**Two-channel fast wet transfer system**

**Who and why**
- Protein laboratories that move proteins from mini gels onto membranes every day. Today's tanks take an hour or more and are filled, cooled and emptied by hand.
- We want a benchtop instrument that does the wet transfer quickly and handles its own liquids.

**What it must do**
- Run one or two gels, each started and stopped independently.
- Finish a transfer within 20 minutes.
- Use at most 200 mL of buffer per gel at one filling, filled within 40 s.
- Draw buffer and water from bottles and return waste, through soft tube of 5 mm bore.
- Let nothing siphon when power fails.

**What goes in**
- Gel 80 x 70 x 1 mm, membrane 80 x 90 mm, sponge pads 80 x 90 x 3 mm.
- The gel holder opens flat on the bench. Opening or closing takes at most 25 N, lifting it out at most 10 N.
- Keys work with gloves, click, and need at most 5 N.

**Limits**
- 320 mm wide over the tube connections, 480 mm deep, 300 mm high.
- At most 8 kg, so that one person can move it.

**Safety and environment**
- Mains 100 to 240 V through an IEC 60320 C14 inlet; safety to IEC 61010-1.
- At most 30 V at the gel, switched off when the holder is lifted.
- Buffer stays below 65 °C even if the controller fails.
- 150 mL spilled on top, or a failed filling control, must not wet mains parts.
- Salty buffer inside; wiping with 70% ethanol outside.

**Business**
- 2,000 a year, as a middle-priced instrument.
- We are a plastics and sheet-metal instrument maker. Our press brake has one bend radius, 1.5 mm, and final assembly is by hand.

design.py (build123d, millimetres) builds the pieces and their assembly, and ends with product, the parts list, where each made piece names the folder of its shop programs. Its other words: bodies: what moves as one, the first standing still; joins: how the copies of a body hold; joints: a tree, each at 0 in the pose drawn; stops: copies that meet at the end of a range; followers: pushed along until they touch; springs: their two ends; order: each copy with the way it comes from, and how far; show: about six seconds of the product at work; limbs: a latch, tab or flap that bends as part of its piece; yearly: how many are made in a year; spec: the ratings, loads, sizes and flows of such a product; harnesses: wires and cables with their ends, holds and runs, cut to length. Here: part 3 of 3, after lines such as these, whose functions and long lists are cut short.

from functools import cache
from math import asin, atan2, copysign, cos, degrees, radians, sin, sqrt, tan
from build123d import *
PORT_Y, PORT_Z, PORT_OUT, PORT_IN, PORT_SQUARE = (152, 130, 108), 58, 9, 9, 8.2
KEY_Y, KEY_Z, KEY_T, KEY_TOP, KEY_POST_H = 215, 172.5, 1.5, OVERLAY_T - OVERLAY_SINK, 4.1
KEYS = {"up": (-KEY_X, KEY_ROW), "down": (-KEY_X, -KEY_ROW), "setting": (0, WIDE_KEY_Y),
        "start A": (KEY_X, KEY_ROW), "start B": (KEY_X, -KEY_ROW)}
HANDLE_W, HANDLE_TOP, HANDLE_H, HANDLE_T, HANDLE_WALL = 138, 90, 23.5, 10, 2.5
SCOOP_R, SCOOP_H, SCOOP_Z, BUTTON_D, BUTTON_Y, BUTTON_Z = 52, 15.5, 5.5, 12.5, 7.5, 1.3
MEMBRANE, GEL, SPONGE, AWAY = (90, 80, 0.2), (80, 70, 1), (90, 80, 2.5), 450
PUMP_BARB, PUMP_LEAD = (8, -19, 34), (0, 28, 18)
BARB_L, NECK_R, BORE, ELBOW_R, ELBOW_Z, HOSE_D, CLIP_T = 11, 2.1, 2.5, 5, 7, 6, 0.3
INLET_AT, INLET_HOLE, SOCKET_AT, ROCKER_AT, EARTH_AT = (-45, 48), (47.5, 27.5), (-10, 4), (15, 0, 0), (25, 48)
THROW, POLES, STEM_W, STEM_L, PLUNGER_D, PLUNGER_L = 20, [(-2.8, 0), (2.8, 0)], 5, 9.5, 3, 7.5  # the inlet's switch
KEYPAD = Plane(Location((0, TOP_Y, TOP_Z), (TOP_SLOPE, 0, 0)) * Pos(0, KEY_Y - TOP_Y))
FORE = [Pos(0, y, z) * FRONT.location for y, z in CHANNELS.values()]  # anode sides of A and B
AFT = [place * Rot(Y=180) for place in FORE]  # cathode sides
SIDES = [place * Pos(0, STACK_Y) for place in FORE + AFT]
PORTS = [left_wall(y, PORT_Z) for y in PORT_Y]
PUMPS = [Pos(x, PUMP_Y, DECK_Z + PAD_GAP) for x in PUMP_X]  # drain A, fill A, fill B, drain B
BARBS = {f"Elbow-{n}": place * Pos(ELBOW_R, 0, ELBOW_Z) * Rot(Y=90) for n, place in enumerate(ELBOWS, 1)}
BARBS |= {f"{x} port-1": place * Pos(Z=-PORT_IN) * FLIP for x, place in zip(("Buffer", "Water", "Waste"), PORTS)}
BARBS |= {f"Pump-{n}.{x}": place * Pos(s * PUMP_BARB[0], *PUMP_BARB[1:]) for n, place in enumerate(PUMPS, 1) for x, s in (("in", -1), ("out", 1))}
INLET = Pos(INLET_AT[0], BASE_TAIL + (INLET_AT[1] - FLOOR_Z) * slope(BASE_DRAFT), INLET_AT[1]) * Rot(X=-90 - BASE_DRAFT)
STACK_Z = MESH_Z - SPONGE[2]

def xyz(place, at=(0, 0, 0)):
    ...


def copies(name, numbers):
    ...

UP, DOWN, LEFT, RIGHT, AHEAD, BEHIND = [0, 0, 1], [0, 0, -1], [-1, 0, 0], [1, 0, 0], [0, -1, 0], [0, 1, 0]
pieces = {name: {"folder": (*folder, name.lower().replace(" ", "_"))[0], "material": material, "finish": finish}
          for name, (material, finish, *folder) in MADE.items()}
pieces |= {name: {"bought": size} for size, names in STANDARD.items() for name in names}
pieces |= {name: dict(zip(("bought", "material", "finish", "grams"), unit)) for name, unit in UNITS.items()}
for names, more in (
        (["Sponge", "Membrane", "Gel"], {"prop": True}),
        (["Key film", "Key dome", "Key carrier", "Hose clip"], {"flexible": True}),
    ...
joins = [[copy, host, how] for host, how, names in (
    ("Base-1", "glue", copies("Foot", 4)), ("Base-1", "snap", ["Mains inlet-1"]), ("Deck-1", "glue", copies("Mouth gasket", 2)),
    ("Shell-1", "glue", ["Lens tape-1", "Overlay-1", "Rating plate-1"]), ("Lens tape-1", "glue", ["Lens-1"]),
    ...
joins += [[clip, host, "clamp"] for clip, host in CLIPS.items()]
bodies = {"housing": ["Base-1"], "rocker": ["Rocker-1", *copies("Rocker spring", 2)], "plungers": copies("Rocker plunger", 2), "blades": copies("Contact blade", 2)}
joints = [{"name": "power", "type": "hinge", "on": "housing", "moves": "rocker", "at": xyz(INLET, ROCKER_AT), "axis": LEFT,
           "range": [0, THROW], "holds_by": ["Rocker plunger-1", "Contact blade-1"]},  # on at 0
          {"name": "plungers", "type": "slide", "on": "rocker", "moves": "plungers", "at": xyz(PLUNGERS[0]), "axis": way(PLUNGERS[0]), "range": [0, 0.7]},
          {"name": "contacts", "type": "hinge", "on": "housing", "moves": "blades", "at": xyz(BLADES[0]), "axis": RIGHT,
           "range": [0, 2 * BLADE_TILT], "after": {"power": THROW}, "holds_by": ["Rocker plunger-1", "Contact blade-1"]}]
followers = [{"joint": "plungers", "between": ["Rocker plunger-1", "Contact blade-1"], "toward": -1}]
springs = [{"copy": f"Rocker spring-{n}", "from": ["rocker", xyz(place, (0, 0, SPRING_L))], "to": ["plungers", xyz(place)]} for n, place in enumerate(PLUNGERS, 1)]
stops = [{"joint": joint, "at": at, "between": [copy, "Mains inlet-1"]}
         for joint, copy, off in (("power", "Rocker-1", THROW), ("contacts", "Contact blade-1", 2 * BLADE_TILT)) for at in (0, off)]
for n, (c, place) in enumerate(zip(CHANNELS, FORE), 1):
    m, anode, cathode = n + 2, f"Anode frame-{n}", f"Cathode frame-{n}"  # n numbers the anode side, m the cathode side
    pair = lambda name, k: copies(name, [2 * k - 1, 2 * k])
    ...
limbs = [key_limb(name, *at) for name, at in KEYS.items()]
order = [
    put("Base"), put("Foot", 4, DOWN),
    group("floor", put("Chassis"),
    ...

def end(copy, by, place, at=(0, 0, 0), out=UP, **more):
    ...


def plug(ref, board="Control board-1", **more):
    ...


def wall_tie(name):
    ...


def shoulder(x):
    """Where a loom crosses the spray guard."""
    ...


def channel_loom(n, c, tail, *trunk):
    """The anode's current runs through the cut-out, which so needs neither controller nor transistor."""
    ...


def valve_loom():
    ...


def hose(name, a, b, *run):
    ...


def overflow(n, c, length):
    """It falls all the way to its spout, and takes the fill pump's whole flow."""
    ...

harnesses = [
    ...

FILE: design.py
    channel_loom(1, "A", 145, 195, [-80, 232, 80]),
    channel_loom(2, "B", 125, 255, [-106, 140, 105], [-114, 232, 90]),
    valve_loom(),
    {"name": "Pumps", "after": "@wall",
     "ends": {"j": plug("J6"), **{f"m{n}": end(f"Pump-{n}", "lead", place, PUMP_LEAD, BEHIND) for n, place in enumerate(PUMPS, 1)}},
     "holds": {"foot": wall_tie("foot"), "top": wall_tie("pumps")},
     "runs": [*([f"m{n}", length, "foot"] for n, length in enumerate((150, 112, 72, 42), 1)),
              {"via": ["foot", 55, "top", 130, shoulder(98), "j"], "cover": "tape"}],
     "wires": [wire for n in range(1, 5) for wire in (["+24V_AUX", f"j.{2 * n - 1}", f"m{n}.1", "AWG24 red", 0.15],
                                                      [f"PUMP{n}", f"j.{2 * n}", f"m{n}.2", "AWG24 black", 0.15])]},
    hose("Buffer hose", "Buffer port-1", "Elbow-5", 290, [-80, 180, 80], [-95, 190, 135], [-108, 200, 90], [-75, 212, 62]),
    hose("Water hose", "Water port-1", "Elbow-6", 270, [-88, 150, 35], [-100, 195, 30], [-72, 195, 90]),
    hose("Waste hose", "Waste port-1", "Elbow-7", 290, [-85, 112, 40], [-100, 150, 14], [-80, 210, 25], [-62, 190, 70]),

    hose("Suction hose A", "Elbow-8", "Pump-2.in", 135),
    hose("Suction hose B", "Elbow-9", "Pump-3.in", 125),
    hose("Fill hose A", "Pump-2.out", "Elbow-1", 110),
    hose("Fill hose B", "Pump-3.out", "Elbow-3", 200, [86, 138, 105]),
    hose("Drain hose A", "Elbow-2", "Pump-1.in", 135, [-42, 175, 85]),
    hose("Drain hose B", "Elbow-4", "Pump-4.in", 205, [85, 138, 85]),
    hose("Spent hose A", "Pump-1.out", "Elbow-10", 135),
    hose("Spent hose B", "Pump-4.out", "Elbow-11", 150),
    overflow(1, "A", 180),
    overflow(2, "B", 175)]

GRIP, CREST, LIP = xyz(FORE[1], (0, SCOOP_H + 2, HANDLE_T)), xyz(FORE[1], (0, HANDLE_H + 1.5, 2)), xyz(AFT[1], (30, HANDLE_H, 0))
# at the lip the magnets pull with 20 N, and the sponges push back with 6 N (15 N if they are firm and the gel is 1.5 thick)
CLOSURE = [*copies("Magnet", [2, 4]), *copies("Side magnet", [3, 4, 7, 8]), ["Sponge-2", "Mesh-2"], ["Sponge-4", "Mesh-4"]]
OUT, KEY_SWING = 140, limbs[-1]["range"][1]
acts = [
    {"act": "hose on barb", "mate": "silicone tube 5 x 8", "grip": "Buffer port-1", "at": xyz(PORTS[0], (0, 0, PORT_OUT + BARB_L)), "hold": "Shell-1",
     "by": ["the tube stretches over the barb"], "curve": [[0, 0], [5, 16], [10, 22]], "source": "usual values"},
    {"act": "switch on", "joint": "power", "from": THROW, "to": 0, "grip": "Rocker-1", "at": xyz(INLET, (ROCKER_AT[0], -6, 3)), "hold": "Shell-1",
     "by": [*copies("Rocker spring", 2), *([f"Rocker plunger-{n}", f"Contact blade-{n}"] for n in (1, 2))],
     "curve": [[THROW, 0], [19.5, 4.1], [13, 3.5], [11, 1.7], [7.5, -1.2], [0.5, -1.8], [0, 2]], "source": "worked"},
    {"act": "lift", "joint": "lift B", "from": 0, "to": OUT, "grip": "Anode frame-2", "at": GRIP, "hold": "Base-1",
     "by": ["weight"], "curve": [[0, 1.8], [OUT, 1.8]], "source": "worked"},
    {"act": "open cassette", "joint": "open B", "from": 0, "to": 180, "grip": "Cathode frame-2", "at": LIP, "hold": "Anode frame-2",
     "by": CLOSURE, "curve": [[0, 14], [1, 9], [2, 5], [4, 1.6], [10, 0.2], [90, -0.3], [180, 0]], "source": "worked"},
    {"act": "thin pick", "joint": "take membrane B", "from": 0, "to": 20, "grip": "Membrane-2", "at": xyz(SIDES[1], (0, MEMBRANE[1] / 2 - 3, STACK_Z)),
     "hold": "Anode frame-2", "by": ["suction"], "curve": [[0, 0], [2, 0.2], [20, 0.01]], "source": "usual values"},
    {"act": "close cassette", "joint": "open B", "from": 180, "to": 0, "grip": "Cathode frame-2", "at": LIP, "hold": "Anode frame-2",
     "by": CLOSURE, "curve": [[180, 0], [90, 0.3], [10, -0.2], [4, -1.6], [2, -5], [1, -9], [0, -14]], "source": "worked"},
    {"act": "insert cassette", "joint": "lift B", "from": OUT, "to": 0, "grip": "Anode frame-2", "at": CREST, "hold": "Base-1",
     "by": ["weight"], "curve": [[OUT, -1.8], [0, -1.8]], "source": "worked"},
    {"act": "key press", "joint": "start B", "from": 0, "to": KEY_SWING, "grip": "Key cluster-1",
     "at": xyz(KEYPAD.location, (*KEYS["start B"], KEY_TOP)), "hold": "Base-1",
     "by": ["Key cluster-1", "Key dome-5"], "curve": [[0, 0], [0.2, 0.2], [0.42, 3.5], [0.62, 2.8], [KEY_SWING, 3.5]], "source": "worked"}]
TIPS = {name: xyz(place, (0, 0, BARB_L - 1)) for name, place in BARBS.items()}
# the manifold's six ways; each goes on through hoses and a pump, and its bought valve is drawn open
flows = [{"of": "water", "bar": 1, "bore": 2, "in": TIPS[f"Elbow-{a}"], "out": TIPS[f"Elbow-{b}"]}
         for a, b in ((5, 8), (6, 8), (5, 9), (6, 9), (10, 7), (11, 7))]

product = {
    "name": "Two-channel fast wet protein transfer system",
    "yearly": 2000,
    "pieces": pieces, "bodies": bodies, "joins": joins, "joints": joints, "stops": stops, "limbs": limbs, "order": order, "harnesses": harnesses,
    "followers": followers, "springs": springs,
    "show": [{"move": {"lift B": 160}, "seconds": 1.2}, {"move": {"open B": 70}, "seconds": 0.9}, {"move": {"open B": 0}, "seconds": 0.9},
             {"move": {"lift B": 0}, "seconds": 1.2}, {"move": {"start B": KEY_SWING}, "seconds": 0.3},
             {"move": {"start B": 0}, "seconds": 0.3}, {"light": True, "seconds": 1.2}],
    "spec": {"size": [273, 429, 264], "volts": 230, "watts": 150, "range_c": [4, 60], "mates": [], "meets": ["water", "ethanol"],
             "wetted": [f"{name}-1" for name in ("Chamber front", "Chamber back", "Chamber seal", "Electrode", "Counter electrode", "Electrode stud", "O-ring",
                                                 "Temperature sensor", "Thermal cut-out", "Overflow elbow", "Anode frame",
                                                 "Cathode frame", "Mesh", "Magnet cover", "Hinge pin", "Manifold", "Elbow",
                                                 "Valve", "Pump", "Level sensor", "Buffer port", "Water port", "Waste port")],
             "flows": flows, "acts": acts},
}
